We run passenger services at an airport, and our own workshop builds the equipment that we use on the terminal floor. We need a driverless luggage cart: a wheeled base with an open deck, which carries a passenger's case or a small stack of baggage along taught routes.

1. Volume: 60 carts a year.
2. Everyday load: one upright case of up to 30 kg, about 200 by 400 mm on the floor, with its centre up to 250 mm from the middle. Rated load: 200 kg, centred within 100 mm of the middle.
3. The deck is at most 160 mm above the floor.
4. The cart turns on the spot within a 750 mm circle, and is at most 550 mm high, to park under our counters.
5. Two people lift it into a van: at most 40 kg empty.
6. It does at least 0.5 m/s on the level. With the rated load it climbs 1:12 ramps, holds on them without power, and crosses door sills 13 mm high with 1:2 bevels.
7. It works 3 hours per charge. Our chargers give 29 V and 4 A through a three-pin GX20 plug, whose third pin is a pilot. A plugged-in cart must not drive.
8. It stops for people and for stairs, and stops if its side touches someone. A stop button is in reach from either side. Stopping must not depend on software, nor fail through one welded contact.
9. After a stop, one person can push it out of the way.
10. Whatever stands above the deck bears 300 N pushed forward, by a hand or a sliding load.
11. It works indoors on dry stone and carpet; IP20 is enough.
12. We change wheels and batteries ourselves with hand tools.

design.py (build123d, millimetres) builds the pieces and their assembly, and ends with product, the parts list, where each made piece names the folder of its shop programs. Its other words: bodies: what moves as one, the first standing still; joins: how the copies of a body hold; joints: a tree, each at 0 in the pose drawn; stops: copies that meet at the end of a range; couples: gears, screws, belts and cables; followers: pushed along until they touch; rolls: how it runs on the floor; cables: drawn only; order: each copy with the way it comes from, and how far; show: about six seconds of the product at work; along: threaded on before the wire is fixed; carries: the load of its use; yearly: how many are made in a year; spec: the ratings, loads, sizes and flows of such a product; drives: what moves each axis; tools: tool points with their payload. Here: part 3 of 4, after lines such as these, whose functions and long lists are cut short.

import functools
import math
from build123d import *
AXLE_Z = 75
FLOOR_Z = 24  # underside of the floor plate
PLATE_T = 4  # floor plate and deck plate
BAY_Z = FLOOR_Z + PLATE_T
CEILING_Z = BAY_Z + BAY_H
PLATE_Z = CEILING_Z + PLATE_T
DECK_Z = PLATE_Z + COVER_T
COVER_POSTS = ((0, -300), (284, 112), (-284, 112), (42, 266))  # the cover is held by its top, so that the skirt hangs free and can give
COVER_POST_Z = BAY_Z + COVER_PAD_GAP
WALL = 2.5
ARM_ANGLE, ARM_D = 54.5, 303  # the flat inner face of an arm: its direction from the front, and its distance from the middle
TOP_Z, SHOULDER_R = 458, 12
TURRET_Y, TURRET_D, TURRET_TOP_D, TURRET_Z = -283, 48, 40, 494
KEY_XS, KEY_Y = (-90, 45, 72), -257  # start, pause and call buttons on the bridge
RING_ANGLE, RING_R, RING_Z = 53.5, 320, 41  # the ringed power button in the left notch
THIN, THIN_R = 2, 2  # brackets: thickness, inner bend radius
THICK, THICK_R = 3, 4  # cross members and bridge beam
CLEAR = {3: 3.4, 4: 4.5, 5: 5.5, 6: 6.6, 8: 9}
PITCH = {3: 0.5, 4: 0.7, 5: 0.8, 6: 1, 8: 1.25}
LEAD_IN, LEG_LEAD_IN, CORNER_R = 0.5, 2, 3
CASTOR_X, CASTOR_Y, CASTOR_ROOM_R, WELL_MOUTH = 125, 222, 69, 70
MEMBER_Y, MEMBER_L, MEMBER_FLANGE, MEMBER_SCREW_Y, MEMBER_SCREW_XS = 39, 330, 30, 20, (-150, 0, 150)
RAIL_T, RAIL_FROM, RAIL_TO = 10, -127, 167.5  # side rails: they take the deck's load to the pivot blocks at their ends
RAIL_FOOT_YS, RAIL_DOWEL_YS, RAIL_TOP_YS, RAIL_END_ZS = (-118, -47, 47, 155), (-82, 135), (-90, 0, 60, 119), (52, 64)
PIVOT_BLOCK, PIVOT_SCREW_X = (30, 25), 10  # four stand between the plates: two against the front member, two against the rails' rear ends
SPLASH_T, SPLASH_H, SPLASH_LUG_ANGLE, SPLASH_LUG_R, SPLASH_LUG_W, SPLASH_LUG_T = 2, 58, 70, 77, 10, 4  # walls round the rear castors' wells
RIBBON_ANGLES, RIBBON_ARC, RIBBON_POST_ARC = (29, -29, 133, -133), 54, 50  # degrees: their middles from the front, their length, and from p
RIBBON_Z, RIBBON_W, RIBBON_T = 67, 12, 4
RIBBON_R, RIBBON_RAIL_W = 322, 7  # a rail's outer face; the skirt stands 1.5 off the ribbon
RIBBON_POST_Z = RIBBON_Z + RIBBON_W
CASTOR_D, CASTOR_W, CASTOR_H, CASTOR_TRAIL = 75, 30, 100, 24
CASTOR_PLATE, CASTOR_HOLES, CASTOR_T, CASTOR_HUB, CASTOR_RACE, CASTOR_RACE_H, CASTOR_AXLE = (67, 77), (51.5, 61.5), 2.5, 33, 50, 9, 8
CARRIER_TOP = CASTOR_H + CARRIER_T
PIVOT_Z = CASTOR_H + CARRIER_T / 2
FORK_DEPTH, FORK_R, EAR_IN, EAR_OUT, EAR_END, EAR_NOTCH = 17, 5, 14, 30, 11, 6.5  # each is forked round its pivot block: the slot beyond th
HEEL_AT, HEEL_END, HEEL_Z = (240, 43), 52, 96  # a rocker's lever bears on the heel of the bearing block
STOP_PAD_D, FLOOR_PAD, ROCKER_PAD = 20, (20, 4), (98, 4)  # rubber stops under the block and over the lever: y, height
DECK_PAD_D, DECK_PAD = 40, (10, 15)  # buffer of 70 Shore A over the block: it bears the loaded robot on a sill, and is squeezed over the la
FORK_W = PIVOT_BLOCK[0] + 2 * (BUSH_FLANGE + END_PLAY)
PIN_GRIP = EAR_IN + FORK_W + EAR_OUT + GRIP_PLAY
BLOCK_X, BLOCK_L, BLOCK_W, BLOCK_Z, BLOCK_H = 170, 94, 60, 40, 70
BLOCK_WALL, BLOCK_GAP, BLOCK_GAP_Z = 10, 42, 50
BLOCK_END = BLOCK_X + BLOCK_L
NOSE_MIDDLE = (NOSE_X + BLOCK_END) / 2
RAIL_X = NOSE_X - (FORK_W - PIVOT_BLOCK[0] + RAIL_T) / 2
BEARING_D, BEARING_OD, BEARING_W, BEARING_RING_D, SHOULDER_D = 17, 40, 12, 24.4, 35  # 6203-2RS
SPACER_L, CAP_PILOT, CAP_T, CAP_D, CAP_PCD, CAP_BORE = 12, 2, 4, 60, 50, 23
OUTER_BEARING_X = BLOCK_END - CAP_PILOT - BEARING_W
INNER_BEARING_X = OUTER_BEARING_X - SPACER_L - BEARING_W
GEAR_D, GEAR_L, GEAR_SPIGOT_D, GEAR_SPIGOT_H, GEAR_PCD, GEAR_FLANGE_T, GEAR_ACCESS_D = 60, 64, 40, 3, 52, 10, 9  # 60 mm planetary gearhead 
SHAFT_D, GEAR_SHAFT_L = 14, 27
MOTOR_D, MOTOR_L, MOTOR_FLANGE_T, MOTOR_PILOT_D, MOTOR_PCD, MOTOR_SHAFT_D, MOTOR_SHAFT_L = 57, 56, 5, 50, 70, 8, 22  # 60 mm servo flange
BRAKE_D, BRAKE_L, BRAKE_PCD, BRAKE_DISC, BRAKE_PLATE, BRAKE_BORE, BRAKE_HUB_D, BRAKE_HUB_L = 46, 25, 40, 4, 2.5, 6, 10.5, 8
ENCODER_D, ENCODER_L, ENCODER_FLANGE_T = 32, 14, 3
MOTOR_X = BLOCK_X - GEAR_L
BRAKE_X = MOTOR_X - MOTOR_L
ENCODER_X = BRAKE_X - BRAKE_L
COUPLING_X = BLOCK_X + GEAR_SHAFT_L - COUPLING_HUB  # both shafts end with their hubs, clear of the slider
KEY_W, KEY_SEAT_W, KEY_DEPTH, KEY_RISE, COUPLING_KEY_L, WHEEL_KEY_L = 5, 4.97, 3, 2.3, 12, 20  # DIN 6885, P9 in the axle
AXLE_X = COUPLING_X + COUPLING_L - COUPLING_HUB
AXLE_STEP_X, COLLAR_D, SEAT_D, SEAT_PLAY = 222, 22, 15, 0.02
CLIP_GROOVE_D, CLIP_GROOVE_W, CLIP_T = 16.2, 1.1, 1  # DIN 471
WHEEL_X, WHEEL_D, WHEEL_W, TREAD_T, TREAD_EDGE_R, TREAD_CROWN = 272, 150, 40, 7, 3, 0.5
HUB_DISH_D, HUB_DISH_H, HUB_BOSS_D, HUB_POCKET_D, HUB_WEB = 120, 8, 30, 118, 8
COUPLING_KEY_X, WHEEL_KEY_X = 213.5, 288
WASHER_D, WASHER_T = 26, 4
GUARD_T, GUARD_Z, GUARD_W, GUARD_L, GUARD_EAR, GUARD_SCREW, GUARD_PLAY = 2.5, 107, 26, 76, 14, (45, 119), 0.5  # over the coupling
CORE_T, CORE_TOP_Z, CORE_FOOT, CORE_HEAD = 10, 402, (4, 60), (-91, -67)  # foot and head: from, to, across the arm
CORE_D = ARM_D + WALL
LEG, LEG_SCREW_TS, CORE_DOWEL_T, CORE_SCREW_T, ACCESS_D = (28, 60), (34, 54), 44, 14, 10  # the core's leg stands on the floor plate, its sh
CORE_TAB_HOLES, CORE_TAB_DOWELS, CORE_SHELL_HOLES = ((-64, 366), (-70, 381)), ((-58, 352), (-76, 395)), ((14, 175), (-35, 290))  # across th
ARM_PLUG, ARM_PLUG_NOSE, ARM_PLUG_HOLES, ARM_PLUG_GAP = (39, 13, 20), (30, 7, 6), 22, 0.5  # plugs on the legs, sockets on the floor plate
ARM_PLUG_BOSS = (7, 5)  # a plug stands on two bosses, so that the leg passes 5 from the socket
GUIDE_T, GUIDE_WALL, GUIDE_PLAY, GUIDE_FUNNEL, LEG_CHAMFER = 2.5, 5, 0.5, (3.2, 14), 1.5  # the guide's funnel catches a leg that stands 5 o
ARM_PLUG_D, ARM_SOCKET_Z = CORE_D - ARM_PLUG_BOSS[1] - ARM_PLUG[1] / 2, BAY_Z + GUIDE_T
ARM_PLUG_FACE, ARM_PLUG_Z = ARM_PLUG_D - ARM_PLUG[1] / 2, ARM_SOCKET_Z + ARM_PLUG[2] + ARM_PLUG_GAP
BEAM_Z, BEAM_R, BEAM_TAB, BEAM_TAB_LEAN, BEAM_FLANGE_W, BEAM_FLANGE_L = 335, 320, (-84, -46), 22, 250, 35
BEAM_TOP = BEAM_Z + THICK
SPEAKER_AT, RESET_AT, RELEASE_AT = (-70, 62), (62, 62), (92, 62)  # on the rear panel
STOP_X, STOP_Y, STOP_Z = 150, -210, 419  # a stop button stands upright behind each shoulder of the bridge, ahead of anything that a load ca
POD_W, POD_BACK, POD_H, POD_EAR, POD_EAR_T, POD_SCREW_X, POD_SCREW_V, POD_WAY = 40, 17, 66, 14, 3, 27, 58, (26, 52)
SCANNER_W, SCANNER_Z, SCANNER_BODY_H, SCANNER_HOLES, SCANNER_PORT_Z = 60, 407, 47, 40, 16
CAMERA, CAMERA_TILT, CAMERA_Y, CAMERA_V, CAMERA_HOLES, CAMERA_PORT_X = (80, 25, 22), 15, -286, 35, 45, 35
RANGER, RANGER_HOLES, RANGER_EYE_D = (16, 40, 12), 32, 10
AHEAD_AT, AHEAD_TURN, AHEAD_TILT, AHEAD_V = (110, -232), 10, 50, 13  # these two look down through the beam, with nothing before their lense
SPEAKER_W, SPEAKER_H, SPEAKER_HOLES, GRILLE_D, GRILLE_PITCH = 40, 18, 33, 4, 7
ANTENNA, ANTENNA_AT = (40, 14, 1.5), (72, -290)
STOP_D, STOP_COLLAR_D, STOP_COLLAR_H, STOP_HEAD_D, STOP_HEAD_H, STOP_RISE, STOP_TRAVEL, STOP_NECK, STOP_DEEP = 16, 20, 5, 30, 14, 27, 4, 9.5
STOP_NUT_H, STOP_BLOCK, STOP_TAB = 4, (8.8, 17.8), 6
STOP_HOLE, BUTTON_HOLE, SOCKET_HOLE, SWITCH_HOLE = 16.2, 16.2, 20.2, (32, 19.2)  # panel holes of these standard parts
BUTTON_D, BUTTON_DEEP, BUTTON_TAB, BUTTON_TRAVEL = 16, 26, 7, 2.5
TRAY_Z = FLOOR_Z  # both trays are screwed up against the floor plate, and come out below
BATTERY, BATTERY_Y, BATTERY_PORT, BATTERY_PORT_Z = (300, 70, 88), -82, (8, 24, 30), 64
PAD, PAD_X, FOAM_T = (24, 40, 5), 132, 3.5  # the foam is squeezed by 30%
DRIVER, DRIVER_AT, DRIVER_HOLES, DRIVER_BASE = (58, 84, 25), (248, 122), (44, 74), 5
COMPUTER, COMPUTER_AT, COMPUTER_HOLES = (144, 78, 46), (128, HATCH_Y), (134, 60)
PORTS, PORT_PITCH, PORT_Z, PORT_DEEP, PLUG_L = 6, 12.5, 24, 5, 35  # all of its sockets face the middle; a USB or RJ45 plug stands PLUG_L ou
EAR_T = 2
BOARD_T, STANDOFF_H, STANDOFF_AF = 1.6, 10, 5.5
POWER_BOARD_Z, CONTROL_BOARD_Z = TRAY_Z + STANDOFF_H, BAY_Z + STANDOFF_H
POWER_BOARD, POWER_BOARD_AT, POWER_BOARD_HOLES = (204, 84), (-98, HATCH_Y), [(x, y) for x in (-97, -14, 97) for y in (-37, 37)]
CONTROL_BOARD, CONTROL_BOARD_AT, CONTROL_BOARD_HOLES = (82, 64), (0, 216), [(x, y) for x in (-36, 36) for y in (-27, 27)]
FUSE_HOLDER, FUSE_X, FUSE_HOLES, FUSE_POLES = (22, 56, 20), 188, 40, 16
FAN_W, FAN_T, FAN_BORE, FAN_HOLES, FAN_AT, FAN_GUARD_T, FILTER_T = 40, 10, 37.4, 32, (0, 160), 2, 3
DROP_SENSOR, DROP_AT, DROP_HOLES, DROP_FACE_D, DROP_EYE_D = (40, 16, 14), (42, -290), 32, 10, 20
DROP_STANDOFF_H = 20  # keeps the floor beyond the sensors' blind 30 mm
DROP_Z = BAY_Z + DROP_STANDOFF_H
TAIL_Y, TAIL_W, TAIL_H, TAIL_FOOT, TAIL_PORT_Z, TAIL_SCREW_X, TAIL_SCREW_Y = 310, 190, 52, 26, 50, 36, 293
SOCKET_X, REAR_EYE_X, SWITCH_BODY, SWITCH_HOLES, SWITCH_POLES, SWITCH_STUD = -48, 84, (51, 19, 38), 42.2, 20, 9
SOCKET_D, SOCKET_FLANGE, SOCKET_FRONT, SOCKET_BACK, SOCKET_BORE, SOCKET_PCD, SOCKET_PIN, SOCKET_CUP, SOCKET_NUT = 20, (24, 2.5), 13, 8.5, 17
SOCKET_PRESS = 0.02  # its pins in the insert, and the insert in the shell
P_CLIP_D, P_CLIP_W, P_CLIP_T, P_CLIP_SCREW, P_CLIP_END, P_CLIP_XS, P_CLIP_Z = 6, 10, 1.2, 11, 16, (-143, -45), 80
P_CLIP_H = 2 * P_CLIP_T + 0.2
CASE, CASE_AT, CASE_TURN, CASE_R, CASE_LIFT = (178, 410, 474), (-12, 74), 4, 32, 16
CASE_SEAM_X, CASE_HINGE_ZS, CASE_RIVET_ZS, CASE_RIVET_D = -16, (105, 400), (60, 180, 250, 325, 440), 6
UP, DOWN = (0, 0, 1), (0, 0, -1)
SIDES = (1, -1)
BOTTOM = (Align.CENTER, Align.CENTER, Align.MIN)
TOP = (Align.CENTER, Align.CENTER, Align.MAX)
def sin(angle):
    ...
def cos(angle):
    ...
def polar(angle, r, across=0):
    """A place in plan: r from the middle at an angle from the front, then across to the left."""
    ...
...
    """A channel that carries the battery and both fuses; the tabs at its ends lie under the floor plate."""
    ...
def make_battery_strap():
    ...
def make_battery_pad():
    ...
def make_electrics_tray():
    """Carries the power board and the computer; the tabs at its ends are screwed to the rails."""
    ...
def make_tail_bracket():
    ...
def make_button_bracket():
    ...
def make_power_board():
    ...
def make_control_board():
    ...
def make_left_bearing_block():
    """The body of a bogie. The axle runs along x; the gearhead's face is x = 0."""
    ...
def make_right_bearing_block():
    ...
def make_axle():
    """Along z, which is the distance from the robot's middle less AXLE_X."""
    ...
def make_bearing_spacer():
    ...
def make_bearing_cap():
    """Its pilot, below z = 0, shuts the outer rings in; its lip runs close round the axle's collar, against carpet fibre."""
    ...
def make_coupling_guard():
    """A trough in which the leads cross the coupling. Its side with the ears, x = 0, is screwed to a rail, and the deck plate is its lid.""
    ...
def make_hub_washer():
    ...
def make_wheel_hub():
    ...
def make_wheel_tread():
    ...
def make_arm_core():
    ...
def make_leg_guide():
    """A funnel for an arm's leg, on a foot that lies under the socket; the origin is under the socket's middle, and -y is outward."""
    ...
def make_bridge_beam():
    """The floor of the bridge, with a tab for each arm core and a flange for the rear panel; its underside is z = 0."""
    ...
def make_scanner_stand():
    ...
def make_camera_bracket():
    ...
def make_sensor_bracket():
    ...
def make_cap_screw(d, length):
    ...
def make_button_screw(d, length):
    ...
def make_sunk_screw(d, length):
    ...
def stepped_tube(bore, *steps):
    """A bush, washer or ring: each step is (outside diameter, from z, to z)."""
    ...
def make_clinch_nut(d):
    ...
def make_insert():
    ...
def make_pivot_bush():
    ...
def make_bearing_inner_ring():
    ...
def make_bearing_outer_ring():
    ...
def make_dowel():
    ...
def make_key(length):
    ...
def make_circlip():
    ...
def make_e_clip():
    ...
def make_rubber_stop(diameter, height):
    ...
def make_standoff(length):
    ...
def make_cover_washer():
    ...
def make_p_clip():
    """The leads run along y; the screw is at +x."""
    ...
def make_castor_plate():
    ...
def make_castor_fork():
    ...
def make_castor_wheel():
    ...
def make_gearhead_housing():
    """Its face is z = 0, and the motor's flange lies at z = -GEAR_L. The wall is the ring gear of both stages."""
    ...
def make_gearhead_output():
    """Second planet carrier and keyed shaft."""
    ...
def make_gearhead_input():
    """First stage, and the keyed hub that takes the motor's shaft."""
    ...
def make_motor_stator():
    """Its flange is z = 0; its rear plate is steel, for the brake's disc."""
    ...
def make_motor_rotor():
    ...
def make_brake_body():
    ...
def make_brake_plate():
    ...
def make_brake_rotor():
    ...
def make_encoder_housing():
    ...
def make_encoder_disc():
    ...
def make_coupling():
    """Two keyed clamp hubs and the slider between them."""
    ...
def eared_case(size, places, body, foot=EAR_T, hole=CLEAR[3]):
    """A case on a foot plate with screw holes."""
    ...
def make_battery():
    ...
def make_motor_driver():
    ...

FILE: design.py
def make_computer():
    with BuildPart() as computer:
        add(eared_case(COMPUTER, grid((0, 0), COMPUTER_HOLES), (COMPUTER[0] - 20, COMPUTER[1])))
        with Locations((0, 0, COMPUTER[2])):
            with GridLocations(0, 7, 1, 10):  # fins
                Box(COMPUTER[0], 4, 16, mode=Mode.SUBTRACT)
        with Locations((10 - COMPUTER[0] / 2, 0, PORT_Z)):  # sockets: Ethernet, USB, antenna, speaker, supply, RS-232
            with GridLocations(0, PORT_PITCH, 1, PORTS):
                Box(2 * PORT_DEEP, 9, 14, mode=Mode.SUBTRACT)
    return computer.part


def make_fuse_holder():
    with BuildPart() as holder:
        with BuildSketch():
            RectangleRounded(FUSE_HOLDER[0], FUSE_HOLDER[1], 2)
        extrude(amount=FUSE_HOLDER[2])
        with Locations(*[facing((0, s * FUSE_HOLES / 2, 0), DOWN) for s in SIDES]):
            Hole(3 / 2, 8)  # M3 inserts
    return holder.part


def make_drop_sensor():
    with BuildPart() as sensor:
        add(eared_case(DROP_SENSOR, [(s * DROP_HOLES / 2, 0) for s in SIDES], (DROP_SENSOR[0] - 16, DROP_SENSOR[1])))
        Cylinder(DROP_FACE_D / 2, 2, align=TOP)  # transducer
        with Locations((0, 0, DROP_SENSOR[2])):  # socket
            Box(10, 5, 2 * PORT_DEEP, mode=Mode.SUBTRACT)
    return sensor.part


def make_range_sensor():
    """Its face, z = 0, lies against the back of a bracket."""
    with BuildPart() as sensor:
        with BuildSketch():
            RectangleRounded(RANGER[0], RANGER[1], 2)
        extrude(amount=-RANGER[2])
        with GridLocations(0, RANGER_HOLES, 1, 2):
            Hole(3 / 2, 6)  # M3 inserts
        Cylinder(RANGER_EYE_D / 2, THIN, align=BOTTOM)  # lens
        with Locations((0, RANGER[1] / 2, 3 - RANGER[2])):  # sockets, in and on
            Box(13, 2 * PORT_DEEP, 4.5, mode=Mode.SUBTRACT)
    return sensor.part


def make_ribbon_switch():
    """Two steel strips in a soft sheath, which touch wherever it is pressed; drawn as stuck to its rail."""
    with BuildPart() as ribbon:
        with BuildSketch():
            add(ribbon_band(RIBBON_R, RIBBON_R + RIBBON_T))
        extrude(amount=RIBBON_W)
    return ribbon.part


def make_arm_plug():
    with BuildPart() as plug:
        Box(*ARM_PLUG, align=BOTTOM)
        with BuildSketch():
            RectangleRounded(ARM_PLUG_NOSE[0], ARM_PLUG_NOSE[1], 2)
        extrude(amount=-ARM_PLUG_NOSE[2])
        chamfer(plug.edges().group_by(Axis.Z)[0], 1)
        with Locations(*[facing((s * ARM_PLUG_HOLES / 2, -ARM_PLUG[1] / 2, ARM_PLUG[2] / 2), (0, -1, 0)) for s in SIDES]):
            Cylinder(ARM_PLUG_BOSS[0] / 2, ARM_PLUG_BOSS[1], align=BOTTOM)
            Hole(CLEAR[3] / 2)
    return plug.part


def make_arm_socket():
    """Its contacts float in the case, behind a funnel that finds the plug."""
    with BuildPart() as socket:
        Box(*ARM_PLUG, align=BOTTOM)
        with BuildSketch(Plane.XY.offset(ARM_PLUG[2])):
            RectangleRounded(ARM_PLUG_NOSE[0] + 0.2, ARM_PLUG_NOSE[1] + 0.2, 2.1)
        extrude(amount=-ARM_PLUG_NOSE[2], mode=Mode.SUBTRACT)
        chamfer(socket.faces().sort_by(Axis.Z)[-1].inner_wires()[0].edges(), LEG_LEAD_IN)
        with Locations(*[facing((s * ARM_PLUG_HOLES / 2, 0, 0), DOWN) for s in SIDES]):
            Hole(3 / 2, 8)  # M3
    return socket.part


def make_scanner():
    with BuildPart() as scanner:
        with BuildSketch():
            RectangleRounded(SCANNER_W, SCANNER_W, 5)
        extrude(amount=SCANNER_BODY_H)
        with Locations((0, 0, SCANNER_BODY_H)):
            Cone(TURRET_D / 2, TURRET_TOP_D / 2, TURRET_Z - SCANNER_Z - SCANNER_BODY_H, align=BOTTOM)
        fillet(scanner.edges().sort_by(Axis.Z)[-1], 3)
        with Locations(*[(s * SCANNER_W / 2, 0, SCANNER_PORT_Z) for s in SIDES]):  # sockets for data and supply
            Box(2 * PORT_DEEP, 12, 9, mode=Mode.SUBTRACT)
        with Locations(*[facing((x, y, 0), DOWN) for x, y in grid((0, 0), (SCANNER_HOLES, SCANNER_HOLES))]):
            Hole(3 / 2, 8)
    return scanner.part


def make_camera():
    with BuildPart() as camera:
        with BuildSketch():
            RectangleRounded(CAMERA[0], CAMERA[1], 10)
        extrude(amount=CAMERA[2])
        with Locations(*[(x, 0, CAMERA[2]) for x in (-25, 0, 25)]):
            Hole(5, 1)  # two lenses and the projector
        with Locations(*[facing((s * CAMERA_HOLES / 2, 0, 0), DOWN) for s in SIDES]):
            Hole(3 / 2, 8)
        with Locations((CAMERA_PORT_X, 0, 0)):  # socket
            Box(5, 10, 2 * PORT_DEEP, mode=Mode.SUBTRACT)
    return camera.part


def make_speaker():
    with BuildPart() as speaker:
        with BuildSketch():
            RectangleRounded(SPEAKER_W, SPEAKER_W, 3)
        extrude(amount=-SPEAKER_H)
        Cone(6, 17, 5, align=TOP, mode=Mode.SUBTRACT)
        with GridLocations(SPEAKER_HOLES, SPEAKER_HOLES, 2, 2):
            Hole(3 / 2, 8)
    return speaker.part


def make_antenna():
    with BuildPart() as antenna:
        Box(*ANTENNA, align=TOP)
    return antenna.part


def make_fan_frame():
    with BuildPart() as frame:
        with BuildSketch():
            RectangleRounded(FAN_W, FAN_W, 3)
            Circle(FAN_BORE / 2, mode=Mode.SUBTRACT)
            add(holes(grid((0, 0), (FAN_HOLES, FAN_HOLES)), 3.5), mode=Mode.SUBTRACT)
        extrude(amount=FAN_T)
        with BuildSketch():  # motor base and struts
            Circle(10.5)
            with PolarLocations(14, 4):
                Rectangle(10, 3.5)
        extrude(amount=2)
    return frame.part


def make_fan_rotor():
    with BuildPart() as rotor:
        with Locations((0, 0, 6)):
            with PolarLocations(14, 7):
                Box(9, 8, 0.8, rotation=(40, 0, 0))
            Cylinder(FAN_BORE / 2 - 0.6, FAN_T, mode=Mode.INTERSECT)
        with Locations((0, 0, 2.1)):
            Cylinder(10.5, FAN_T - 2.6, align=BOTTOM)
    return rotor.part


def make_fan_guard():
    with BuildPart() as guard:
        with BuildSketch():
            for r in (18, 12, 6):
                Circle(r + 0.8)
                Circle(r - 0.8, mode=Mode.SUBTRACT)
            for turn in (45, -45):
                Rectangle(FAN_HOLES * math.sqrt(2), 1.6, rotation=turn)
            add(holes(grid((0, 0), (FAN_HOLES, FAN_HOLES)), 7))
            add(holes(grid((0, 0), (FAN_HOLES, FAN_HOLES)), 3.5), mode=Mode.SUBTRACT)
        extrude(amount=FAN_GUARD_T)
    return guard.part


def make_fan_filter():
    with BuildPart() as mat:
        with BuildSketch():
            RectangleRounded(FAN_W, FAN_W, 3)
        extrude(amount=-FILTER_T)
    return mat.part


def make_button_body():
    with BuildPart() as body:
        Cylinder(BUTTON_D / 2 + 1, 2, align=BOTTOM)
        chamfer(body.edges().sort_by(Axis.Z)[-1], 0.8)
        Cylinder(BUTTON_D / 2, 15, align=TOP)
        Cylinder(BUTTON_D / 2 - 1, BUTTON_DEEP, align=TOP)
        with Locations(*[(x, 0, -BUTTON_DEEP) for x in (-4, 0, 4)]):  # solder tabs
            Box(0.5, 2.8, BUTTON_TAB, align=TOP)
        with Locations((0, 0, -0.6 - BUTTON_TRAVEL)):
            Cylinder(6.1, 9, align=BOTTOM, mode=Mode.SUBTRACT)
    return body.part


def make_button_cap():
    with BuildPart() as cap:
        with Locations((0, 0, -0.5)):
            Cylinder(6, 2.8, align=BOTTOM)
        fillet(cap.edges().sort_by(Axis.Z)[-1], 0.25)
    return cap.part


def make_panel_nut(start, end, d=BUTTON_D, flats=BUTTON_D + 2):
    with BuildPart() as nut:
        with BuildSketch(Plane.XY.offset(start)):
            RegularPolygon(flats / 2, 6, major_radius=False)
            Circle(d / 2 + 0.04, mode=Mode.SUBTRACT)
        extrude(amount=end - start)
    return nut.part


def make_stop_body():
    with BuildPart() as body:
        Cylinder(STOP_COLLAR_D / 2, STOP_COLLAR_H, align=BOTTOM)
        fillet(body.edges().group_by(Axis.Z)[-1], 1.2)
        Cylinder(STOP_D / 2, STOP_NECK, align=TOP)
        with Locations((0, 0, STOP_COLLAR_H)):
            Hole(0.41 * STOP_D + 0.15, STOP_TRAVEL + 1)
    return body.part


def make_stop_head():
    with BuildPart() as head:
        with Locations((0, 0, STOP_RISE)):
            Cylinder(STOP_HEAD_D / 2, STOP_HEAD_H, align=TOP)
        fillet(head.edges().group_by(Axis.Z)[-1], STOP_HEAD_H / 2)
        with Locations((0, 0, STOP_COLLAR_H - 1)):
            Cylinder(0.41 * STOP_D, STOP_RISE - STOP_COLLAR_H - 2, align=BOTTOM)
    return head.part


def make_stop_nut():
    with BuildPart() as nut:
        add(stepped_tube(STOP_D, (STOP_COLLAR_D, -THIN - STOP_NUT_H, -THIN)))
        with PolarLocations(STOP_COLLAR_D / 2, 12):
            Hole(1)
    return nut.part


def make_stop_contacts():
    with BuildPart() as contacts:
        with Locations((0, 0, -STOP_NECK)):
            Box(STOP_COLLAR_D, STOP_COLLAR_D, 6, align=TOP)
            with GridLocations(STOP_BLOCK[0], 0, 2, 1):
                Box(STOP_BLOCK[0] - 0.3, STOP_BLOCK[1], STOP_DEEP - STOP_NECK, align=TOP)
        with Locations((0, 0, -STOP_DEEP)):
            with GridLocations(STOP_BLOCK[0], STOP_BLOCK[1] - 4.5, 2, 2):  # solder tabs
                Box(2.8, 0.5, STOP_TAB, align=TOP)
    return contacts.part


def make_main_switch():
    """A breaker with a rocker; its face, z = 0, lies against the back of the bracket."""
    with BuildPart() as switch:
        Box(*SWITCH_BODY, align=TOP)
        with BuildSketch(Plane.XZ):  # rocker
            half = SWITCH_HOLE[0] / 2 - 0.5
            Polygon((-half, 0), (half, 0), (half, 9), (0, 5), (-half, 4), align=None)
        extrude(amount=SWITCH_HOLE[1] / 2 - 0.5, both=True)
        with Locations(*[(s * SWITCH_HOLES / 2, 0, 0) for s in SIDES]):
            Hole(3 / 2, 6)  # M3 inserts
        with Locations(*[(s * SWITCH_POLES / 2, 0, -SWITCH_BODY[2]) for s in SIDES]):  # terminal studs
            Cylinder(2.5, SWITCH_STUD, align=TOP)
    return switch.part

def make_charge_socket():
    with BuildPart() as socket:
        add(stepped_tube(SOCKET_BORE, (SOCKET_D, -SOCKET_BACK, SOCKET_FRONT), (SOCKET_FLANGE[0], -SOCKET_FLANGE[1], 0)))
        chamfer(socket.faces().sort_by(Axis.Z)[-1].outer_wire().edges(), 0.4)
        with Locations((0, SOCKET_BORE / 2, 0)):  # for the plug's key
            Box(2.2, 1.2, SOCKET_FRONT, align=BOTTOM, mode=Mode.SUBTRACT)
    return socket.part


def make_socket_insert():
    with BuildPart() as insert:
        with BuildSketch(Plane.XY.offset(-SOCKET_BACK)):
            Circle((SOCKET_BORE + SOCKET_PRESS) / 2)
            add(holes(circle_of(SOCKET_PCD, 3, -90), SOCKET_PIN - SOCKET_PRESS), mode=Mode.SUBTRACT)
        extrude(amount=SOCKET_BACK + 1)
    return insert.part


def make_socket_pins():
    """Plus, minus and pilot."""
    with BuildPart() as pins:
        with Locations(*[(x, y, -SOCKET_BACK - SOCKET_CUP) for x, y in circle_of(SOCKET_PCD, 3, -90)]):
            Cylinder(SOCKET_PIN / 2, SOCKET_CUP + SOCKET_BACK + SOCKET_FRONT - 2, align=BOTTOM)
            Cylinder(0.32 * SOCKET_PIN, SOCKET_CUP - 0.5, align=BOTTOM, mode=Mode.SUBTRACT)  # solder cups
        chamfer(pins.faces().group_by(Axis.Z)[-1].edges(), LEAD_IN)
    return pins.part


def make_suitcase():
    """An aluminium cabin case on two wheels and two feet."""
    thick, wide, high = CASE
    with BuildPart() as case:
        with Locations((0, 0, CASE_LIFT)):
            Box(*CASE, align=BOTTOM)
        fillet(case.edges(), CASE_R)
        with BuildSketch(*[Plane.YZ.offset(x) for x in range(-48, 49, 16)]):  # ribs and the closing frame
            with Locations((0, CASE_LIFT + high / 2)):
                RectangleRounded(wide + 4, high + 4, CASE_R + 2)
        extrude(amount=4, both=True)
        with Locations(*[Location((thick / 2 - 16, s * (wide / 2 - 36), 36), (90, 0, 0)) for s in SIDES]):  # wheels
            Cylinder(36, 32)
        for s in SIDES:  # their housings, with a cap over each axle
            side = Plane.XZ.offset(s * (wide / 2 - 8))
            with BuildSketch(side):
                with Locations((thick / 2 - 16, 36)):
                    Circle(29)
                with Locations((thick / 2 - 36, 58)):
                    Circle(36)
                make_hull()
            extrude(amount=12, both=True)
            with BuildSketch(side):
                add(holes([(thick / 2 - 16, 36)], 14))
            extrude(amount=14, both=True)
        with Locations(*[(16 - thick / 2, s * (wide / 2 - 22), 0) for s in SIDES]):  # feet
            Box(20, 30, 70, align=BOTTOM)
        with BuildSketch(Plane.YZ):  # handle
            with Locations((0, CASE_LIFT + high)):
                RectangleRounded(220, 44, 20)
                RectangleRounded(150, 20, 8, mode=Mode.SUBTRACT)
        extrude(amount=12, both=True)
        with BuildSketch(Plane.XY.offset(CASE_LIFT + high)):  # its two mounts
            with GridLocations(0, 200, 1, 2):
                RectangleRounded(32, 36, 6)
        extrude(amount=12)
        with BuildSketch(Plane.YZ.offset(thick / 2)):  # well of the pull-out grip
            with Locations((0, CASE_LIFT + high - 36)):
                RectangleRounded(210, 70, 28)
        extrude(amount=-12, mode=Mode.SUBTRACT)
        with BuildSketch(Plane.YZ.offset(thick / 2 - 12)):  # the grip in it
            with Locations((0, CASE_LIFT + high - 24)):
                RectangleRounded(190, 22, 8)
        extrude(amount=9)
        with Locations(*[(x, -wide / 2, z) for x, z in ((-32, 440), (40, 375), (40, 125), (-36, 70))]):  # side studs
            Cylinder(11, 20, rotation=(90, 0, 0))
        hinges = [(CASE_SEAM_X + s * 14, z) for z in CASE_HINGE_ZS for s in SIDES]
        with BuildSketch(Plane.XZ.offset(wide / 2)):  # leaves of the two hinges
            with Locations(*hinges):
                RectangleRounded(22, 48, 3)
        extrude(amount=4)
        with BuildSketch(Plane.XZ.offset(wide / 2 + 4)):  # their rivets
            with Locations(*hinges):
                with GridLocations(0, 32, 1, 2):
                    Circle(3)
        extrude(amount=1.5)
        with Locations(*[(CASE_SEAM_X, -wide / 2 - 2, z) for z in CASE_HINGE_ZS]):  # their knuckles
            Cylinder(4, 44)
        with BuildSketch(Plane.XZ.offset(wide / 2 + 2)):  # rivets of the closing frame
            add(holes([(CASE_SEAM_X + s * 16, z) for z in CASE_RIVET_ZS for s in SIDES], CASE_RIVET_D))
        extrude(amount=1.5)
        with BuildSketch(*[Plane.YZ.offset(s * thick / 2) for s in SIDES]):  # rivets of the corner caps
            add(holes([(s * (wide / 2 - y), CASE_LIFT + high - z) for s in SIDES for y, z in ((38, 64), (60, 68), (64, 38))], CASE_RIVET_D))
        extrude(amount=1.5, both=True)
    return case.part


# ---------------------------------------------------------------- places

DRIVES = [Rot(0, 0, turn) * Location(Plane((0, 0, AXLE_Z), (0, 1, 0), (1, 0, 0))) for turn in (0, 180)]  # z runs outward along the axle
CASTORS = [Location((s * CASTOR_X, y, CASTOR_H), (0, 0, -90)) for y in (-CASTOR_Y, CASTOR_Y) for s in SIDES]  # trailing
CASTOR_PLATES = [Location(place.position) for place in CASTORS]
LEG_GUIDES = [Location(on_arm(ARM_PLUG_D, CORE_DOWEL_T, BAY_Z, s), (0, 0, s * ARM_ANGLE)) for s in SIDES]
RIBBONS = [Location((0, 0, RIBBON_Z), (0, 0, angle)) for angle in RIBBON_ANGLES]
CARRIERS = [Location((0, 0, CASTOR_H)), Location((0, 0, CARRIER_TOP), (0, 180, 0))]
PIVOT_BLOCKS = [Location((x, y, BAY_Z), (0, 0, 0 if x > 0 else 180)) for x, y in PIVOTS]  # their screw holes lie outboard
STOPS = [Location((s * STOP_X, STOP_Y, STOP_Z)) for s in SIDES]
KEYS = [Location((x, KEY_Y, TOP_Z)) for x in KEY_XS]
RING = facing((*polar(RING_ANGLE, RING_R), RING_Z), (*polar(RING_ANGLE, 1), 0))
SWITCH, SOCKET, *REAR_EYES = (Location(Plane((x, TAIL_Y - THIN, TAIL_PORT_Z), (-1, 0, 0), (0, 1, 0))) for x in (0, SOCKET_X, REAR_EYE_X, -REAR_EYE_X))
AHEAD_BRACKETS = [Pos(0, 0, BEAM_TOP) * place for place in AHEAD_PLACES]
AHEAD_EYES = [bracket * AHEAD_FACE.location * Pos(0, AHEAD_V, -THIN) * Rot(0, 0, -s * 90) for bracket, s in zip(AHEAD_BRACKETS, SIDES)]  # their sockets face outboard
PANEL = REAR.location
RESET, RELEASE = PANEL * Pos(*RESET_AT), PANEL * Pos(*RELEASE_AT)
CAMERA_PLACE = Pos(0, CAMERA_Y, BEAM_TOP) * CAMERA_FACE.location * Pos(0, CAMERA_V)
FLIP = Rot(180, 0, 0)


def along_axles(*xs, turn=Location(), ring=((0, 0),)):
    return [drive * Pos(u, v, x) * turn for drive in DRIVES for x in xs for u, v in ring]


def standing(places, z, way=UP):
    return [facing((x, y, z), way) for x, y in places]


def upright(places):
    """Plates that stand along y on the floor plate."""
    return [Location(Plane((x - RAIL_T / 2, y, BAY_Z), (0, 1, 0), (1, 0, 0))) for x, y in places]


def on_pins(*steps):
    """Along all four pins: each step is the distance outward from the pivot block's middle, and 1 to face outward."""
    return [Location(Plane((x + math.copysign(1, x) * out, y, PIVOT_Z), DOWN, (x * way, 0, 0))) for x, y in PIVOTS for out, way in steps]


def keyed(x, diameter):
    return [drive * Location(Plane((diameter / 2 - KEY_DEPTH, 0, x), (0, 0, 1), (1, 0, 0))) for drive in DRIVES]


def many(places, piece):
    return [place * piece for place in places]


if __name__ == "__main__":
    assembly = Compound(children=[
        Location((0, 0, FLOOR_Z)) * make_floor_plate(),  # Floor plate-1
        Location((0, 0, CEILING_Z)) * make_deck_plate(),  # Deck plate-1
        *many([Rot(0, 0, turn) * Pos(0, MEMBER_Y, BAY_Z) for turn in (0, 180)], make_cross_member()),  # Cross member
        *many([p for j in SIDES for z, way in ((BAY_Z + THICK, UP), (CEILING_Z - THICK, DOWN)) for p in standing([(x, j * MEMBER_SCREW_Y) for x in MEMBER_SCREW_XS], z, way)], make_clinch_nut(5)),  # Member nut
        *many(standing(MEMBER_SCREWS, FLOOR_Z, DOWN), make_button_screw(5, 10)),  # Member floor screw
        *many(standing(MEMBER_SCREWS, PLATE_Z), make_sunk_screw(5, 10)),  # Member deck screw
        *many(standing(POSTS, BAY_Z), make_deck_post()),  # Deck post
        *many(PIVOT_BLOCKS, make_pivot_block()),  # Pivot block
        *many([facing((x + math.copysign(PIVOT_SCREW_X, x), y + math.copysign(PIVOT_BLOCK[1] / 2, y), z), (0, y, 0)) for x, y in PIVOTS for z in RAIL_END_ZS], make_cap_screw(5, 35)),  # Pivot block screw
        *many(standing(PIVOTS, PLATE_Z), make_sunk_screw(5, 12)),  # Pivot block deck screw
        *many(upright(on_rails([0])), make_side_rail()),  # Side rail
        *many(standing(RAIL_DOWELS, FLOOR_Z), make_dowel()),  # Floor dowel
        Location((0, RAIL_FROM, BAY_Z), (90, 0, 0)) * make_front_member(),  # Front member-1
        *many([facing((x, y - RAIL_T, z), (0, -1, 0)) for x, y in on_rails([RAIL_FROM]) for z in RAIL_END_ZS], make_cap_screw(5, 20)),  # Front member screw
        *many(standing(PILLAR_FEET, FLOOR_Z, DOWN), make_button_screw(5, 16)),  # Pillar screw
        *many(standing(PILLAR_HEADS, PLATE_Z), make_sunk_screw(5, 16)),  # Deck screw
        *many(SPLASH_GUARDS, make_splash_guard()),  # Splash guard
        *many(standing(SPLASH_SCREWS, BAY_Z + SPLASH_LUG_T), make_button_screw(3, 8)),  # Splash guard screw
        *many(RIBBONS, make_ribbon_rail()),  # Ribbon rail
        *many(RIBBONS, make_ribbon_switch()),  # Ribbon switch
        *many(standing(RIBBON_POSTS, RIBBON_POST_Z), make_ribbon_post()),  # Ribbon post
        *many(standing(RIBBON_POSTS, RIBBON_Z, DOWN), make_button_screw(5, 20)),  # Ribbon rail screw
        *many(standing(RIBBON_POSTS, PLATE_Z), make_sunk_screw(5, 16)),  # Ribbon post screw

        Location((BLOCK_X, 0, AXLE_Z)) * make_left_bearing_block(),  # Left bearing block-1
        Location((-BLOCK_X, 0, AXLE_Z), (0, 0, 180)) * make_right_bearing_block(),  # Right bearing block-1
        *many(along_axles(AXLE_X), make_axle()),  # Axle
        *many(along_axles(OUTER_BEARING_X, INNER_BEARING_X), make_bearing_inner_ring()),  # Bearing inner ring
        *many(along_axles(OUTER_BEARING_X, INNER_BEARING_X), make_bearing_outer_ring()),  # Bearing outer ring
        *many(along_axles(INNER_BEARING_X + BEARING_W), make_bearing_spacer()),  # Bearing spacer
        *many(along_axles(INNER_BEARING_X - CLIP_T), make_circlip()),  # Axle circlip
        *many(along_axles(BLOCK_END), make_bearing_cap()),  # Bearing cap
        *many(along_axles(BLOCK_END + CAP_T, ring=circle_of(CAP_PCD, 4)), make_button_screw(4, 12)),  # Cap screw
        *many(keyed(COUPLING_KEY_X, SHAFT_D), make_key(COUPLING_KEY_L)),  # Coupling key
        *many(keyed(WHEEL_KEY_X, SEAT_D), make_key(WHEEL_KEY_L)),  # Wheel key
        *many(along_axles(COUPLING_X), make_coupling()),  # Coupling
        *many([Rot(0, 0, turn) * Pos(RAIL_X - RAIL_T / 2, 0, GUARD_Z) for turn in (0, 180)], make_coupling_guard()),  # Coupling guard
        *many([facing((s * (RAIL_X - RAIL_T / 2 - GUARD_T), j * GUARD_SCREW[0], GUARD_SCREW[1]), (-s, 0, 0)) for s in SIDES for j in SIDES], make_sunk_screw(3, 10)),  # Guard screw
        *many(along_axles(BLOCK_X), make_gearhead_housing()),  # Gearhead housing
        *many(along_axles(BLOCK_X), make_gearhead_output()),  # Gearhead output
        *many(along_axles(BLOCK_X), make_gearhead_input()),  # Gearhead input
        *many(along_axles(BLOCK_X + BLOCK_WALL, ring=circle_of(GEAR_PCD, 4, 45)), make_cap_screw(5, 20)),  # Gearhead screw
        *many(along_axles(MOTOR_X), make_motor_stator()),  # Motor stator
        *many(along_axles(MOTOR_X), make_motor_rotor()),  # Motor rotor
        *many(along_axles(MOTOR_X - MOTOR_FLANGE_T, turn=FLIP, ring=circle_of(MOTOR_PCD, 4, 45)), make_cap_screw(4, 14)),  # Motor screw
        *many(along_axles(BRAKE_X, turn=FLIP), make_brake_body()),  # Brake body
        *many(along_axles(BRAKE_X, turn=FLIP), make_brake_plate()),  # Brake plate
        *many(along_axles(BRAKE_X, turn=FLIP), make_brake_rotor()),  # Brake rotor
        *many(along_axles(ENCODER_X, turn=FLIP), make_encoder_housing()),  # Encoder housing
        *many(along_axles(ENCODER_X, turn=FLIP), make_encoder_disc()),  # Encoder disc
        *many(along_axles(ENCODER_X - ENCODER_FLANGE_T, turn=FLIP, ring=circle_of(BRAKE_PCD, 3, -90)), make_cap_screw(3, 35)),  # Brake screw
        *many(along_axles(WHEEL_X), make_wheel_hub()),  # Wheel hub
        *many(along_axles(WHEEL_X), make_wheel_tread()),  # Wheel tread
        *many(along_axles(WHEEL_X + WHEEL_W - HUB_DISH_H), make_hub_washer()),  # Hub washer
        *many(along_axles(WHEEL_X + WHEEL_W - HUB_DISH_H + WASHER_T), make_cap_screw(6, 16)),  # Hub screw
        *many(along_axles(WHEEL_X + WHEEL_W), make_wheel_disc()),  # Wheel disc

        *many(CARRIERS, make_rear_rocker()),  # Rear rocker
        *many([Pos(s * HEEL_AT[0], HEEL_AT[1], CASTOR_H) for s in SIDES], make_heel_pad()),  # Heel pad
        *many(CARRIERS, make_castor_arm()),  # Castor arm
        *many(standing([(s * x, y) for s in SIDES for x, y in SWING_SCREWS], CARRIER_TOP), make_button_screw(8, 35)),  # Castor arm screw
        *many(on_pins((PIVOT_BLOCK[0] / 2, 1), (-PIVOT_BLOCK[0] / 2, -1)), make_pivot_bush()),  # Pivot bush
        *many(on_pins((FORK_W / 2 + EAR_OUT, -1)), make_pivot_pin()),  # Pivot pin
        *many(on_pins((FORK_W / 2 + EAR_OUT - PIN_GRIP, -1)), make_e_clip()),  # Pin clip
        *many(CASTOR_PLATES, make_castor_plate()),  # Castor plate
        *many(CASTORS, make_castor_fork()),  # Castor fork
        *many(CASTORS, make_castor_wheel()),  # Castor wheel
        *many([plate * Pos(x, y, -CASTOR_T) * FLIP for plate in CASTOR_PLATES for x, y in grid((0, 0), CASTOR_HOLES)], make_cap_screw(8, 16)),  # Castor screw
        *many(standing([(s * NOSE_MIDDLE, FLOOR_PAD[0]) for s in SIDES], BAY_Z, DOWN), make_rubber_stop(STOP_PAD_D, FLOOR_PAD[1])),  # Floor stop
        *many(standing([(s * NOSE_MIDDLE, DECK_PAD[0]) for s in SIDES], CEILING_Z), make_rubber_stop(DECK_PAD_D, DECK_PAD[1])),  # Deck stop
        *many(standing([(s * HEEL_AT[0], ROCKER_PAD[0]) for s in SIDES], CEILING_Z), make_rubber_stop(STOP_PAD_D, ROCKER_PAD[1])),  # Rocker stop

        Location((0, BATTERY_Y, TRAY_Z - THIN)) * make_battery_tray(),  # Battery tray-1
        *many(standing(TRAY_SCREWS, TRAY_Z - THIN, DOWN), make_button_screw(4, 16)),  # Battery tray screw
        Location((0, BATTERY_Y, TRAY_Z)) * make_battery(),  # Battery-1
        *many([Pos(s * PAD_X, BATTERY_Y, TRAY_Z + BATTERY[2] + FOAM_T - PAD[2]) for s in SIDES], make_battery_pad()),  # Battery pad
        Location((0, BATTERY_Y, TRAY_Z)) * make_battery_strap(),  # Battery strap-1
        *many(standing(STRAP_SCREWS, TRAY_Z + THIN), make_clinch_nut(4)),  # Strap nut
        *many(standing(STRAP_SCREWS, TRAY_Z - THIN, DOWN), make_button_screw(4, 6)),  # Strap screw
        Location((FUSE_X, BATTERY_Y, TRAY_Z)) * make_fuse_holder(),  # Fuse holder-1
        Location((-FUSE_X, BATTERY_Y, TRAY_Z)) * make_fuse_holder(),  # Charge fuse holder-1
        *many(standing(FUSE_SCREWS, TRAY_Z - THIN, DOWN), make_button_screw(3, 8)),  # Fuse screw
        Location((0, 0, TRAY_Z - PLATE_T)) * make_electrics_tray(),  # Electrics tray-1
        *many(standing(HATCH_SCREWS, TRAY_Z - PLATE_T, DOWN), make_sunk_screw(4, 16)),  # Electrics tray screw
        Location((*COMPUTER_AT, TRAY_Z)) * make_computer(),  # Computer-1
        *many([Pos(s * DRIVER_AT[0], DRIVER_AT[1], BAY_Z) for s in SIDES], make_motor_driver()),  # Motor driver
        *many([Pos(x, y, DROP_Z) for x, y in DROP_EYES], make_drop_sensor()),  # Drop sensor
        *many(standing(DROP_STANDOFFS, BAY_Z), make_standoff(DROP_STANDOFF_H)),  # Sensor standoff
        *many(standing(COMPUTER_SCREWS, TRAY_Z + EAR_T) + standing(DROP_STANDOFFS, DROP_Z + EAR_T), make_cap_screw(3, 6)),  # Case screw
        *many(standing(POWER_STANDOFFS, TRAY_Z) + standing(CONTROL_STANDOFFS, BAY_Z), make_standoff(STANDOFF_H)),  # Standoff
        *many(standing(POWER_STANDOFFS, TRAY_Z - PLATE_T, DOWN), make_sunk_screw(3, 8)),  # Standoff screw
        *many(standing(FLOOR_SCREWS, FLOOR_Z, DOWN), make_button_screw(3, 8)),  # Floor screw
        Location((*POWER_BOARD_AT, POWER_BOARD_Z)) * make_power_board(),  # Power board-1
        Location((*CONTROL_BOARD_AT, CONTROL_BOARD_Z)) * make_control_board(),  # Control board-1
        *many(standing(POWER_STANDOFFS, POWER_BOARD_Z + BOARD_T) + standing(CONTROL_STANDOFFS, CONTROL_BOARD_Z + BOARD_T), make_cap_screw(3, 6)),  # Board screw
        *many([Location(Plane((x, RAIL_FROM - RAIL_T, P_CLIP_Z), UP, (0, -1, 0))) for x in P_CLIP_XS], make_p_clip()),  # Lead clip
        *many([facing((x, RAIL_FROM - RAIL_T - P_CLIP_H, z), (0, -1, 0)) for x, z in P_CLIP_SCREWS], make_button_screw(3, 8)),  # Clip screw
        *many(LEG_GUIDES, make_leg_guide()),  # Leg guide
        *many([guide * Pos(0, 0, GUIDE_T) for guide in LEG_GUIDES], make_arm_socket()),  # Arm socket
        *many(standing(ARM_SOCKET_SCREWS, FLOOR_Z, DOWN), make_button_screw(3, 12)),  # Arm socket screw
        Location((*FAN_AT, BAY_Z)) * make_fan_frame(),  # Fan frame-1
        Location((*FAN_AT, BAY_Z)) * make_fan_rotor(),  # Fan rotor-1
        Location((*FAN_AT, BAY_Z + FAN_T)) * make_fan_guard(),  # Fan guard-1
        *many(standing(FAN_SCREWS, BAY_Z + FAN_T + FAN_GUARD_T), make_cap_screw(3, 16)),  # Fan screw
        Location((*FAN_AT, FLOOR_Z)) * make_fan_filter(),  # Fan filter-1
        Location((0, TAIL_Y, FLOOR_Z - THIN)) * make_tail_bracket(),  # Tail bracket-1
        SWITCH * make_main_switch(),  # Main switch-1
        *many([SWITCH * Pos(s * SWITCH_HOLES / 2, 0, THIN) for s in SIDES], make_button_screw(3, 6)),  # Switch screw
        SOCKET * make_charge_socket(),  # Charge socket-1
        SOCKET * make_socket_insert(),  # Socket insert-1
        SOCKET * make_socket_pins(),  # Socket pins-1
        SOCKET * make_panel_nut(2, 4, SOCKET_D, SOCKET_NUT),  # Socket nut-1
        *many(AHEAD_EYES + REAR_EYES, make_range_sensor()),  # Range sensor
        *many([eye * Pos(0, j * RANGER_HOLES / 2, THIN) for eye in AHEAD_EYES + REAR_EYES for j in SIDES], make_button_screw(3, 6)),  # Sensor screw
        Location((*polar(RING_ANGLE, RING_R), FLOOR_Z - THIN), (0, 0, RING_ANGLE + 180)) * make_button_bracket(),  # Button bracket-1
        RING * make_button_body(),  # Power button-1
        RING * make_button_cap(),  # Power button cap-1
        RING * make_panel_nut(-2, -5),  # Power button nut-1
        *many(standing(BRACKET_SCREWS, FLOOR_Z - THIN, DOWN), make_button_screw(4, 6)),  # Bracket screw

        Location() * make_base_cover(),  # Base cover-1
        *many(standing(COVER_POSTS, COVER_POST_Z), make_cover_post()),  # Cover post
        *many(standing(COVER_POSTS, COVER_POST_Z, DOWN), make_insert()),  # Cover insert
        *many(standing(COVER_POSTS, COVER_POST_Z), make_cover_washer()),  # Cover washer
        *many(standing(COVER_POSTS, FLOOR_Z, DOWN), make_button_screw(4, 12)),  # Cover screw

        Location(Plane(on_arm(CORE_D, 0, PLATE_Z), (cos(ARM_ANGLE), sin(ARM_ANGLE), 0), outward())) * make_arm_core(),  # Arm core-1
        Location(Plane(on_arm(CORE_D + CORE_T, 0, PLATE_Z, -1), (-cos(ARM_ANGLE), sin(ARM_ANGLE), 0), -Vector(outward(-1)))) * make_arm_core(),  # Arm core-2
        *many(standing(CORE_DOWELS, FLOOR_Z), make_dowel()),  # Core dowel
        *many(standing(CORE_SCREWS, CEILING_Z, DOWN), make_cap_screw(5, 16)),  # Core screw
        *many(standing(LEG_SCREWS, FLOOR_Z, DOWN), make_button_screw(5, 16)),  # Leg screw
        *many([facing(on_arm(CORE_D - THICK, t, z, s), outward(s)) for s in SIDES for t, z in CORE_TAB_DOWELS], make_dowel()),  # Tab dowel
        *many([Pos(0, 0, ARM_PLUG_Z - BAY_Z) * guide for guide in LEG_GUIDES], make_arm_plug()),  # Arm plug
        *many([facing(on_arm(ARM_PLUG_FACE, t, z, s), -Vector(outward(s))) for s in SIDES for t, z in CORE_PLUG_HOLES], make_button_screw(3, 25)),  # Plug screw
        Location() * make_left_arm_shell(),  # Left arm shell-1
        Location() * make_right_arm_shell(),  # Right arm shell-1
        *many([facing(on_arm(ARM_D, t, z, s), -Vector(outward(s))) for s in SIDES for t, z in CORE_SHELL_HOLES], make_sunk_screw(3, 10)),  # Shell screw
        Location((0, 0, BEAM_Z)) * make_bridge_beam(),  # Bridge beam-1
        *many([facing(on_arm(CORE_D - THICK, t, z, s), -Vector(outward(s))) for s in SIDES for t, z in CORE_TAB_HOLES], make_cap_screw(5, 12)),  # Beam screw
        *many([PANEL * Pos(x, v, -THIN - THICK) * FLIP for x, v in PANEL_LOW_SCREWS], make_clinch_nut(4)),  # Beam nut
        Location() * make_bridge_centre(),  # Bridge centre-1
        Location() * make_window(),  # Window-1
        *many(standing(ARM_BOSSES + CENTRE_BOSSES, BEAM_TOP, DOWN), make_insert()),  # Boss insert
        *many([PANEL * Pos(x, v, -THIN) for x, v in PANEL_TOP_SCREWS], make_insert()),  # Panel insert
        *many(standing(ARM_BOSSES + CENTRE_BOSSES, BEAM_Z, DOWN), make_button_screw(4, 10)),  # Boss screw
        Location((0, TURRET_Y, BEAM_TOP)) * make_scanner_stand(),  # Scanner stand-1
        Location((0, TURRET_Y, SCANNER_Z)) * make_scanner(),  # Scanner-1

        *many(standing(grid((0, TURRET_Y), (SCANNER_HOLES, SCANNER_HOLES)), SCANNER_Z - THIN, DOWN), make_cap_screw(3, 8)),  # Scanner screw
        Location((0, CAMERA_Y, BEAM_TOP)) * make_camera_bracket(),  # Camera bracket-1
        CAMERA_PLACE * make_camera(),  # Camera-1
        *many([CAMERA_PLACE * Pos(s * CAMERA_HOLES / 2, 0, -THIN) * FLIP for s in SIDES], make_cap_screw(3, 8)),  # Camera screw
        *many(AHEAD_BRACKETS, make_sensor_bracket()),  # Sensor bracket
        *many(standing(STAND_SCREWS + CAMERA_SCREWS + AHEAD_SCREWS, BEAM_TOP + THIN), make_clinch_nut(4)),  # Stand nut
        *many(standing(STAND_SCREWS + CAMERA_SCREWS + AHEAD_SCREWS, BEAM_Z, DOWN), make_button_screw(4, 8)),  # Stand screw
        Location((*ANTENNA_AT, TOP_Z - WALL)) * make_antenna(),  # Antenna-1
        *many(KEYS, make_button_body()),  # Bridge button
        *many(KEYS, make_button_cap()),  # Bridge button cap
        *many([key * Pos(0, 0, THIN - WALL) for key in KEYS], make_panel_nut(-2, -5)),  # Bridge button nut
        PANEL * Pos(0, 0, -THIN) * make_rear_panel(),  # Rear panel-1
        *many([PANEL * Pos(x, v) for x, v in PANEL_TOP_SCREWS + PANEL_LOW_SCREWS], make_button_screw(4, 8)),  # Panel screw
        *many([PANEL * Pos(x, v, -THIN) * FLIP for x, v in POD_SCREWS], make_clinch_nut(4)),  # Pod nut
        *many(STOPS, make_stop_pod()),  # Stop pod
        *many([PANEL * Pos(x, v, POD_EAR_T) for x, v in POD_SCREWS], make_button_screw(4, 8)),  # Pod screw
        *many(STOPS, make_stop_body()),  # Stop button body
        *many(STOPS, make_stop_head()),  # Stop button head
        *many([stop * Pos(0, 0, THIN - WALL) for stop in STOPS], make_stop_nut()),  # Stop button nut
        *many(STOPS, make_stop_contacts()),  # Stop button contacts
        RESET * make_button_body(),  # Reset button-1
        RESET * make_button_cap(),  # Reset button cap-1
        RESET * make_panel_nut(-2, -5),  # Reset button nut-1
        RELEASE * make_button_body(),  # Release button-1
        RELEASE * make_button_cap(),  # Release button cap-1
        RELEASE * make_panel_nut(-2, -5),  # Release button nut-1
        PANEL * Pos(*SPEAKER_AT, -THIN) * make_speaker(),  # Speaker-1
        *many([PANEL * Pos(x, v) for x, v in grid(SPEAKER_AT, (SPEAKER_HOLES, SPEAKER_HOLES))], make_button_screw(3, 8)),  # Speaker screw

        Location((*CASE_AT, DECK_Z), (0, 0, CASE_TURN)) * make_suitcase(),  # Suitcase-1
    ])


# ---------------------------------------------------------------- product


def copies(name, first, last=None):
    return [f"{name}-{k}" for k in range(first, (last or first) + 1)]


def share(name, each, k):
    """The copies that belong to the k-th of several like groups."""
    return copies(name, each * (k - 1) + 1, each * k)


def numbered(k, *names):
    return [f"{name}-{k}" for name in names]


def made(name, material, finish):
    return {name: {"folder": name.lower().replace(" ", "_"), "material": material, "finish": finish}}


def bought(name, what, **more):
    return {name: {"bought": what, **more}}


def unit(what, finish, material, parts):
    """A bought unit: each part with its grams, and its threads if it has any."""
    return {name: {"bought": what, "finish": finish, "material": material, "grams": grams, **({"threads": threads} if threads else {})} for name, grams, *threads in parts}


def thread(d, start, end, at=(0, 0), pitch=None, male=False):
    return {"male": male, "d": d, "pitch": pitch or PITCH[d], "from": [*at, start], "to": [*at, end]}


def button_parts(name):
    return [(name, 13.7, thread(BUTTON_D, 0, -15, pitch=1, male=True)), (f"{name} nut", 2.4, thread(BUTTON_D, -2, -5, pitch=1))]


def put(names, way=UP, travel=40):
    return {"put": names, "from": list(way), "travel": travel}


def group(name, first, *steps):
    return {"group": name, "steps": [{"put": first}, *steps]}


def hinge(name, on, at, axis, **more):
    return {"name": name, "type": "hinge", "on": on, "moves": name, "at": list(at), "axis": list(axis), **more}


SHEET, PLATE, BLACK, BARE = "aluminium 5052-H32", "aluminium 6061-T6", "#0c0c0e paint", "aluminium"
GX20 = "GX aviation connector, 20 mm panel socket, 3 pins, 250 V, 10 A"
HANDS = {"left": 1, "right": 2}
CORNERS = {"front left": 1, "front right": 2, "rear left": 3, "rear right": 4}
INTO_ARM = {k: tuple(-Vector(outward(s))) for k, s in zip((1, 2), SIDES)}
BEHIND, RING_WAY = tuple(REAR.z_dir), (*polar(RING_ANGLE, 1), 0)
RIBBON_WAYS = {k: (*polar(angle, 1), 0) for k, angle in enumerate(RIBBON_ANGLES, 1)}

pieces = {
    **made("Base cover", "ABS", BLACK),
    **made("Left arm shell", "PA12", BLACK),
    **made("Right arm shell", "PA12", BLACK),
    **made("Bridge centre", "PA12", BLACK),
    **made("Window", "PC", "#06101c plastic"),
    **made("Rear panel", SHEET, BLACK),
    **made("Wheel disc", "PA12", "#f0ece2 paint"),
    **made("Cover post", "PA12", "white plastic"),
    **made("Floor plate", SHEET, BLACK),
    **made("Deck plate", SHEET, BARE),
    **made("Cross member", SHEET, BARE),
    **made("Deck post", PLATE, BARE),
    **made("Side rail", PLATE, BARE),
    **made("Front member", PLATE, BARE),
    **made("Pivot block", PLATE, BARE),
    **made("Rear rocker", PLATE, BARE),
    **made("Heel pad", "PA12", "white plastic"),
    **made("Castor arm", PLATE, BARE),
    **made("Pivot pin", "alloy steel 42CrMo4", "blackened steel"),
    **made("Splash guard", "PA12", "white plastic"),
    **made("Ribbon rail", PLATE, BARE),
    **made("Ribbon post", PLATE, BARE),
    **made("Leg guide", "PA12", "white plastic"),
    **made("Left bearing block", PLATE, BARE),
    **made("Right bearing block", PLATE, BARE),
    **made("Axle", "steel C45", "blackened steel"),
    **made("Bearing spacer", PLATE, BARE),
    **made("Bearing cap", PLATE, BARE),
    **made("Wheel hub", PLATE, BARE),
    **made("Wheel tread", "TPU", "black rubber"),
    **made("Hub washer", "structural steel S355", "zinc steel"),
    **made("Coupling guard", "PA12", "white plastic"),
    **made("Electrics tray", SHEET, BLACK),
    **made("Battery tray", SHEET, BLACK),
    **made("Battery strap", SHEET, BARE),
    **made("Battery pad", "foam", "black rubber"),
    **made("Tail bracket", SHEET, BLACK),
    **made("Button bracket", SHEET, BLACK),
    **made("Power board", "FR4", "green plastic"),
    **made("Control board", "FR4", "green plastic"),
    **made("Arm core", PLATE, BARE),
    **made("Bridge beam", SHEET, BLACK),
    **made("Scanner stand", SHEET, BARE),
    **made("Camera bracket", SHEET, BARE),
    **made("Sensor bracket", SHEET, BLACK),
    **made("Stop pod", "PA12", "#f2c200 paint"),
    **bought("Member nut", "CLINCH M5"),
    **bought("Member floor screw", "ISO7380 M5x10"),
    **bought("Member deck screw", "ISO10642 M5x10"),
    **bought("Pillar screw", "ISO7380 M5x16"),
    **bought("Deck screw", "ISO10642 M5x16"),
    **bought("Floor dowel", "ISO2338 5x12"),
    **bought("Front member screw", "ISO4762 M5x20"),
    **bought("Splash guard screw", "ISO7380 M3x8"),
    **bought("Guard screw", "ISO10642 M3x10"),
    **bought("Bearing inner ring", "BEARING 6203"),
    **bought("Bearing outer ring", "BEARING 6203"),
    **bought("Cap screw", "ISO7380 M4x12"),
    **bought("Gearhead screw", "ISO4762 M5x20"),
    **bought("Motor screw", "ISO4762 M4x14"),
    **bought("Brake screw", "ISO4762 M3x35"),
    **bought("Hub screw", "ISO4762 M6x16"),
    **bought("Pin clip", "DIN6799 9"),
    **bought("Castor screw", "ISO4762 M8x16"),
    **bought("Pivot block screw", "ISO4762 M5x35"),
    **bought("Castor arm screw", "ISO7380 M8x35"),
    **bought("Pivot block deck screw", "ISO10642 M5x12"),
    **bought("Ribbon rail screw", "ISO7380 M5x20"),
    **bought("Ribbon post screw", "ISO10642 M5x16"),
    **bought("Floor stop", "FOOT 20x4"),
    **bought("Deck stop", "FOOT 40x15"),
    **bought("Rocker stop", "FOOT 20x4"),
    **bought("Battery tray screw", "ISO7380 M4x16"),
    **bought("Electrics tray screw", "ISO10642 M4x16"),
    **bought("Strap nut", "CLINCH M4"),
    **bought("Strap screw", "ISO7380 M4x6"),
    **bought("Fuse screw", "ISO7380 M3x8"),
    **bought("Standoff screw", "ISO10642 M3x8"),
    **bought("Floor screw", "ISO7380 M3x8"),
    **bought("Arm socket screw", "ISO7380 M3x12"),
    **bought("Clip screw", "ISO7380 M3x8"),
    **bought("Sensor screw", "ISO7380 M3x6", finish="blackened steel"),
    **bought("Switch screw", "ISO7380 M3x6"),
    **bought("Leg screw", "ISO7380 M5x16"),
    **bought("Case screw", "ISO4762 M3x6"),
    **bought("Board screw", "ISO4762 M3x6"),
    **bought("Fan screw", "ISO4762 M3x16"),
    **bought("Bracket screw", "ISO7380 M4x6", finish="blackened steel"),
    **bought("Cover insert", "INSERT M4x6"),
    **bought("Cover screw", "ISO7380 M4x12", finish="blackened steel"),
    **bought("Core dowel", "ISO2338 5x12"),
    **bought("Tab dowel", "ISO2338 5x12"),
    **bought("Plug screw", "ISO7380 M3x25"),
    **bought("Core screw", "ISO4762 M5x16"),
    **bought("Shell screw", "ISO10642 M3x10", finish="blackened steel"),
    **bought("Beam screw", "ISO4762 M5x12"),
    **bought("Beam nut", "CLINCH M4"),
    **bought("Boss insert", "INSERT M4x6"),
    **bought("Panel insert", "INSERT M4x6"),
    **bought("Boss screw", "ISO7380 M4x10", finish="blackened steel"),
    **bought("Scanner screw", "ISO4762 M3x8"),
    **bought("Camera screw", "ISO4762 M3x8"),
    **bought("Stand nut", "CLINCH M4"),
    **bought("Stand screw", "ISO7380 M4x8", finish="blackened steel"),
    **bought("Panel screw", "ISO7380 M4x8", finish="blackened steel"),
    **bought("Pod nut", "CLINCH M4"),
    **bought("Pod screw", "ISO7380 M4x8", finish="blackened steel"),
    **bought("Speaker screw", "ISO7380 M3x8", finish="blackened steel"),
    **unit("shaft circlip DIN 471 17 x 1, groove 16.2 x 1.1", "blackened steel", "spring steel", [("Axle circlip", 0.8)]),
    **unit("parallel key DIN6885 A 5 x 5 x 12, steel C45", "steel", "steel C45", [("Coupling key", 2.1)]),
    **unit("parallel key DIN6885 A 5 x 5 x 20, steel C45", "steel", "steel C45", [("Wheel key", 3.7)]),
    **unit("flanged sintered bush 12 x 18 x 12, flange 24 x 3", "bronze", "sintered bronze", [("Pivot bush", 15.1)]),
    **unit("hexagon standoff M3 x 10, female-female, 5.5 across flats, brass", "brass", "brass", [("Standoff", 1.8, *[thread(3, z, STANDOFF_H / 2) for z in (0, STANDOFF_H)])]),
    **unit("hexagon standoff M3 x 20, female-female, 5.5 across flats, brass", "brass", "brass", [("Sensor standoff", 3.5, *[thread(3, z, DROP_STANDOFF_H / 2) for z in (0, DROP_STANDOFF_H)])]),
    **unit("rubber washer 4.5 x 12 x 2, EPDM", "black rubber", "rubber EPDM", [("Cover washer", 0.2)]),
    **bought("Lead clip", "nylon P-clip 6 mm, 10 wide, M3, black", finish="black plastic", material="PA6", grams=0.7, flexible=True),
    **unit("slider clamp coupling 38 x 34, bores 14 with 5 mm keyways, 28 N m", BARE, "aluminium", [("Coupling", 82)]),
    **unit("swivel castor, top plate 77 x 67, 75 x 30 polyurethane, 120 kg", "blackened steel", "steel", [("Castor plate", 153), ("Castor fork", 205)]),
    **unit("swivel castor, top plate 77 x 67, 75 x 30 polyurethane, 120 kg", "dark grey plastic", "TPU", [("Castor wheel", 110)]),
    **unit("planetary gearbox 60 mm, two stages, 40:1, 14 mm keyed shaft, 40 N m", "blackened steel", "steel", [
        ("Gearhead housing", 620, *[thread(5, 0, -12, p) for p in circle_of(GEAR_PCD, 4, 45)], *[thread(4, -GEAR_L, GEAR_FLANGE_T - GEAR_L, p) for p in circle_of(MOTOR_PCD, 4, 45)]),
        ("Gearhead output", 240), ("Gearhead input", 190)]),
    **unit("brushless motor 57 mm, 24 V 100 W, 0.32 N m at 3000 rpm, 5.5 A, 11 A peak, Hall sensors, rear shaft", "blackened steel", "steel", [
        ("Motor stator", 600, *[thread(3, -MOTOR_L, 9 - MOTOR_L, p) for p in circle_of(BRAKE_PCD, 3, -90)]), ("Motor rotor", 200)]),
    **unit("spring-applied brake 0.5 N m, 24 V, bore 6, 46 x 25", "zinc steel", "steel", [("Brake body", 148), ("Brake plate", 29), ("Brake rotor", 13)]),
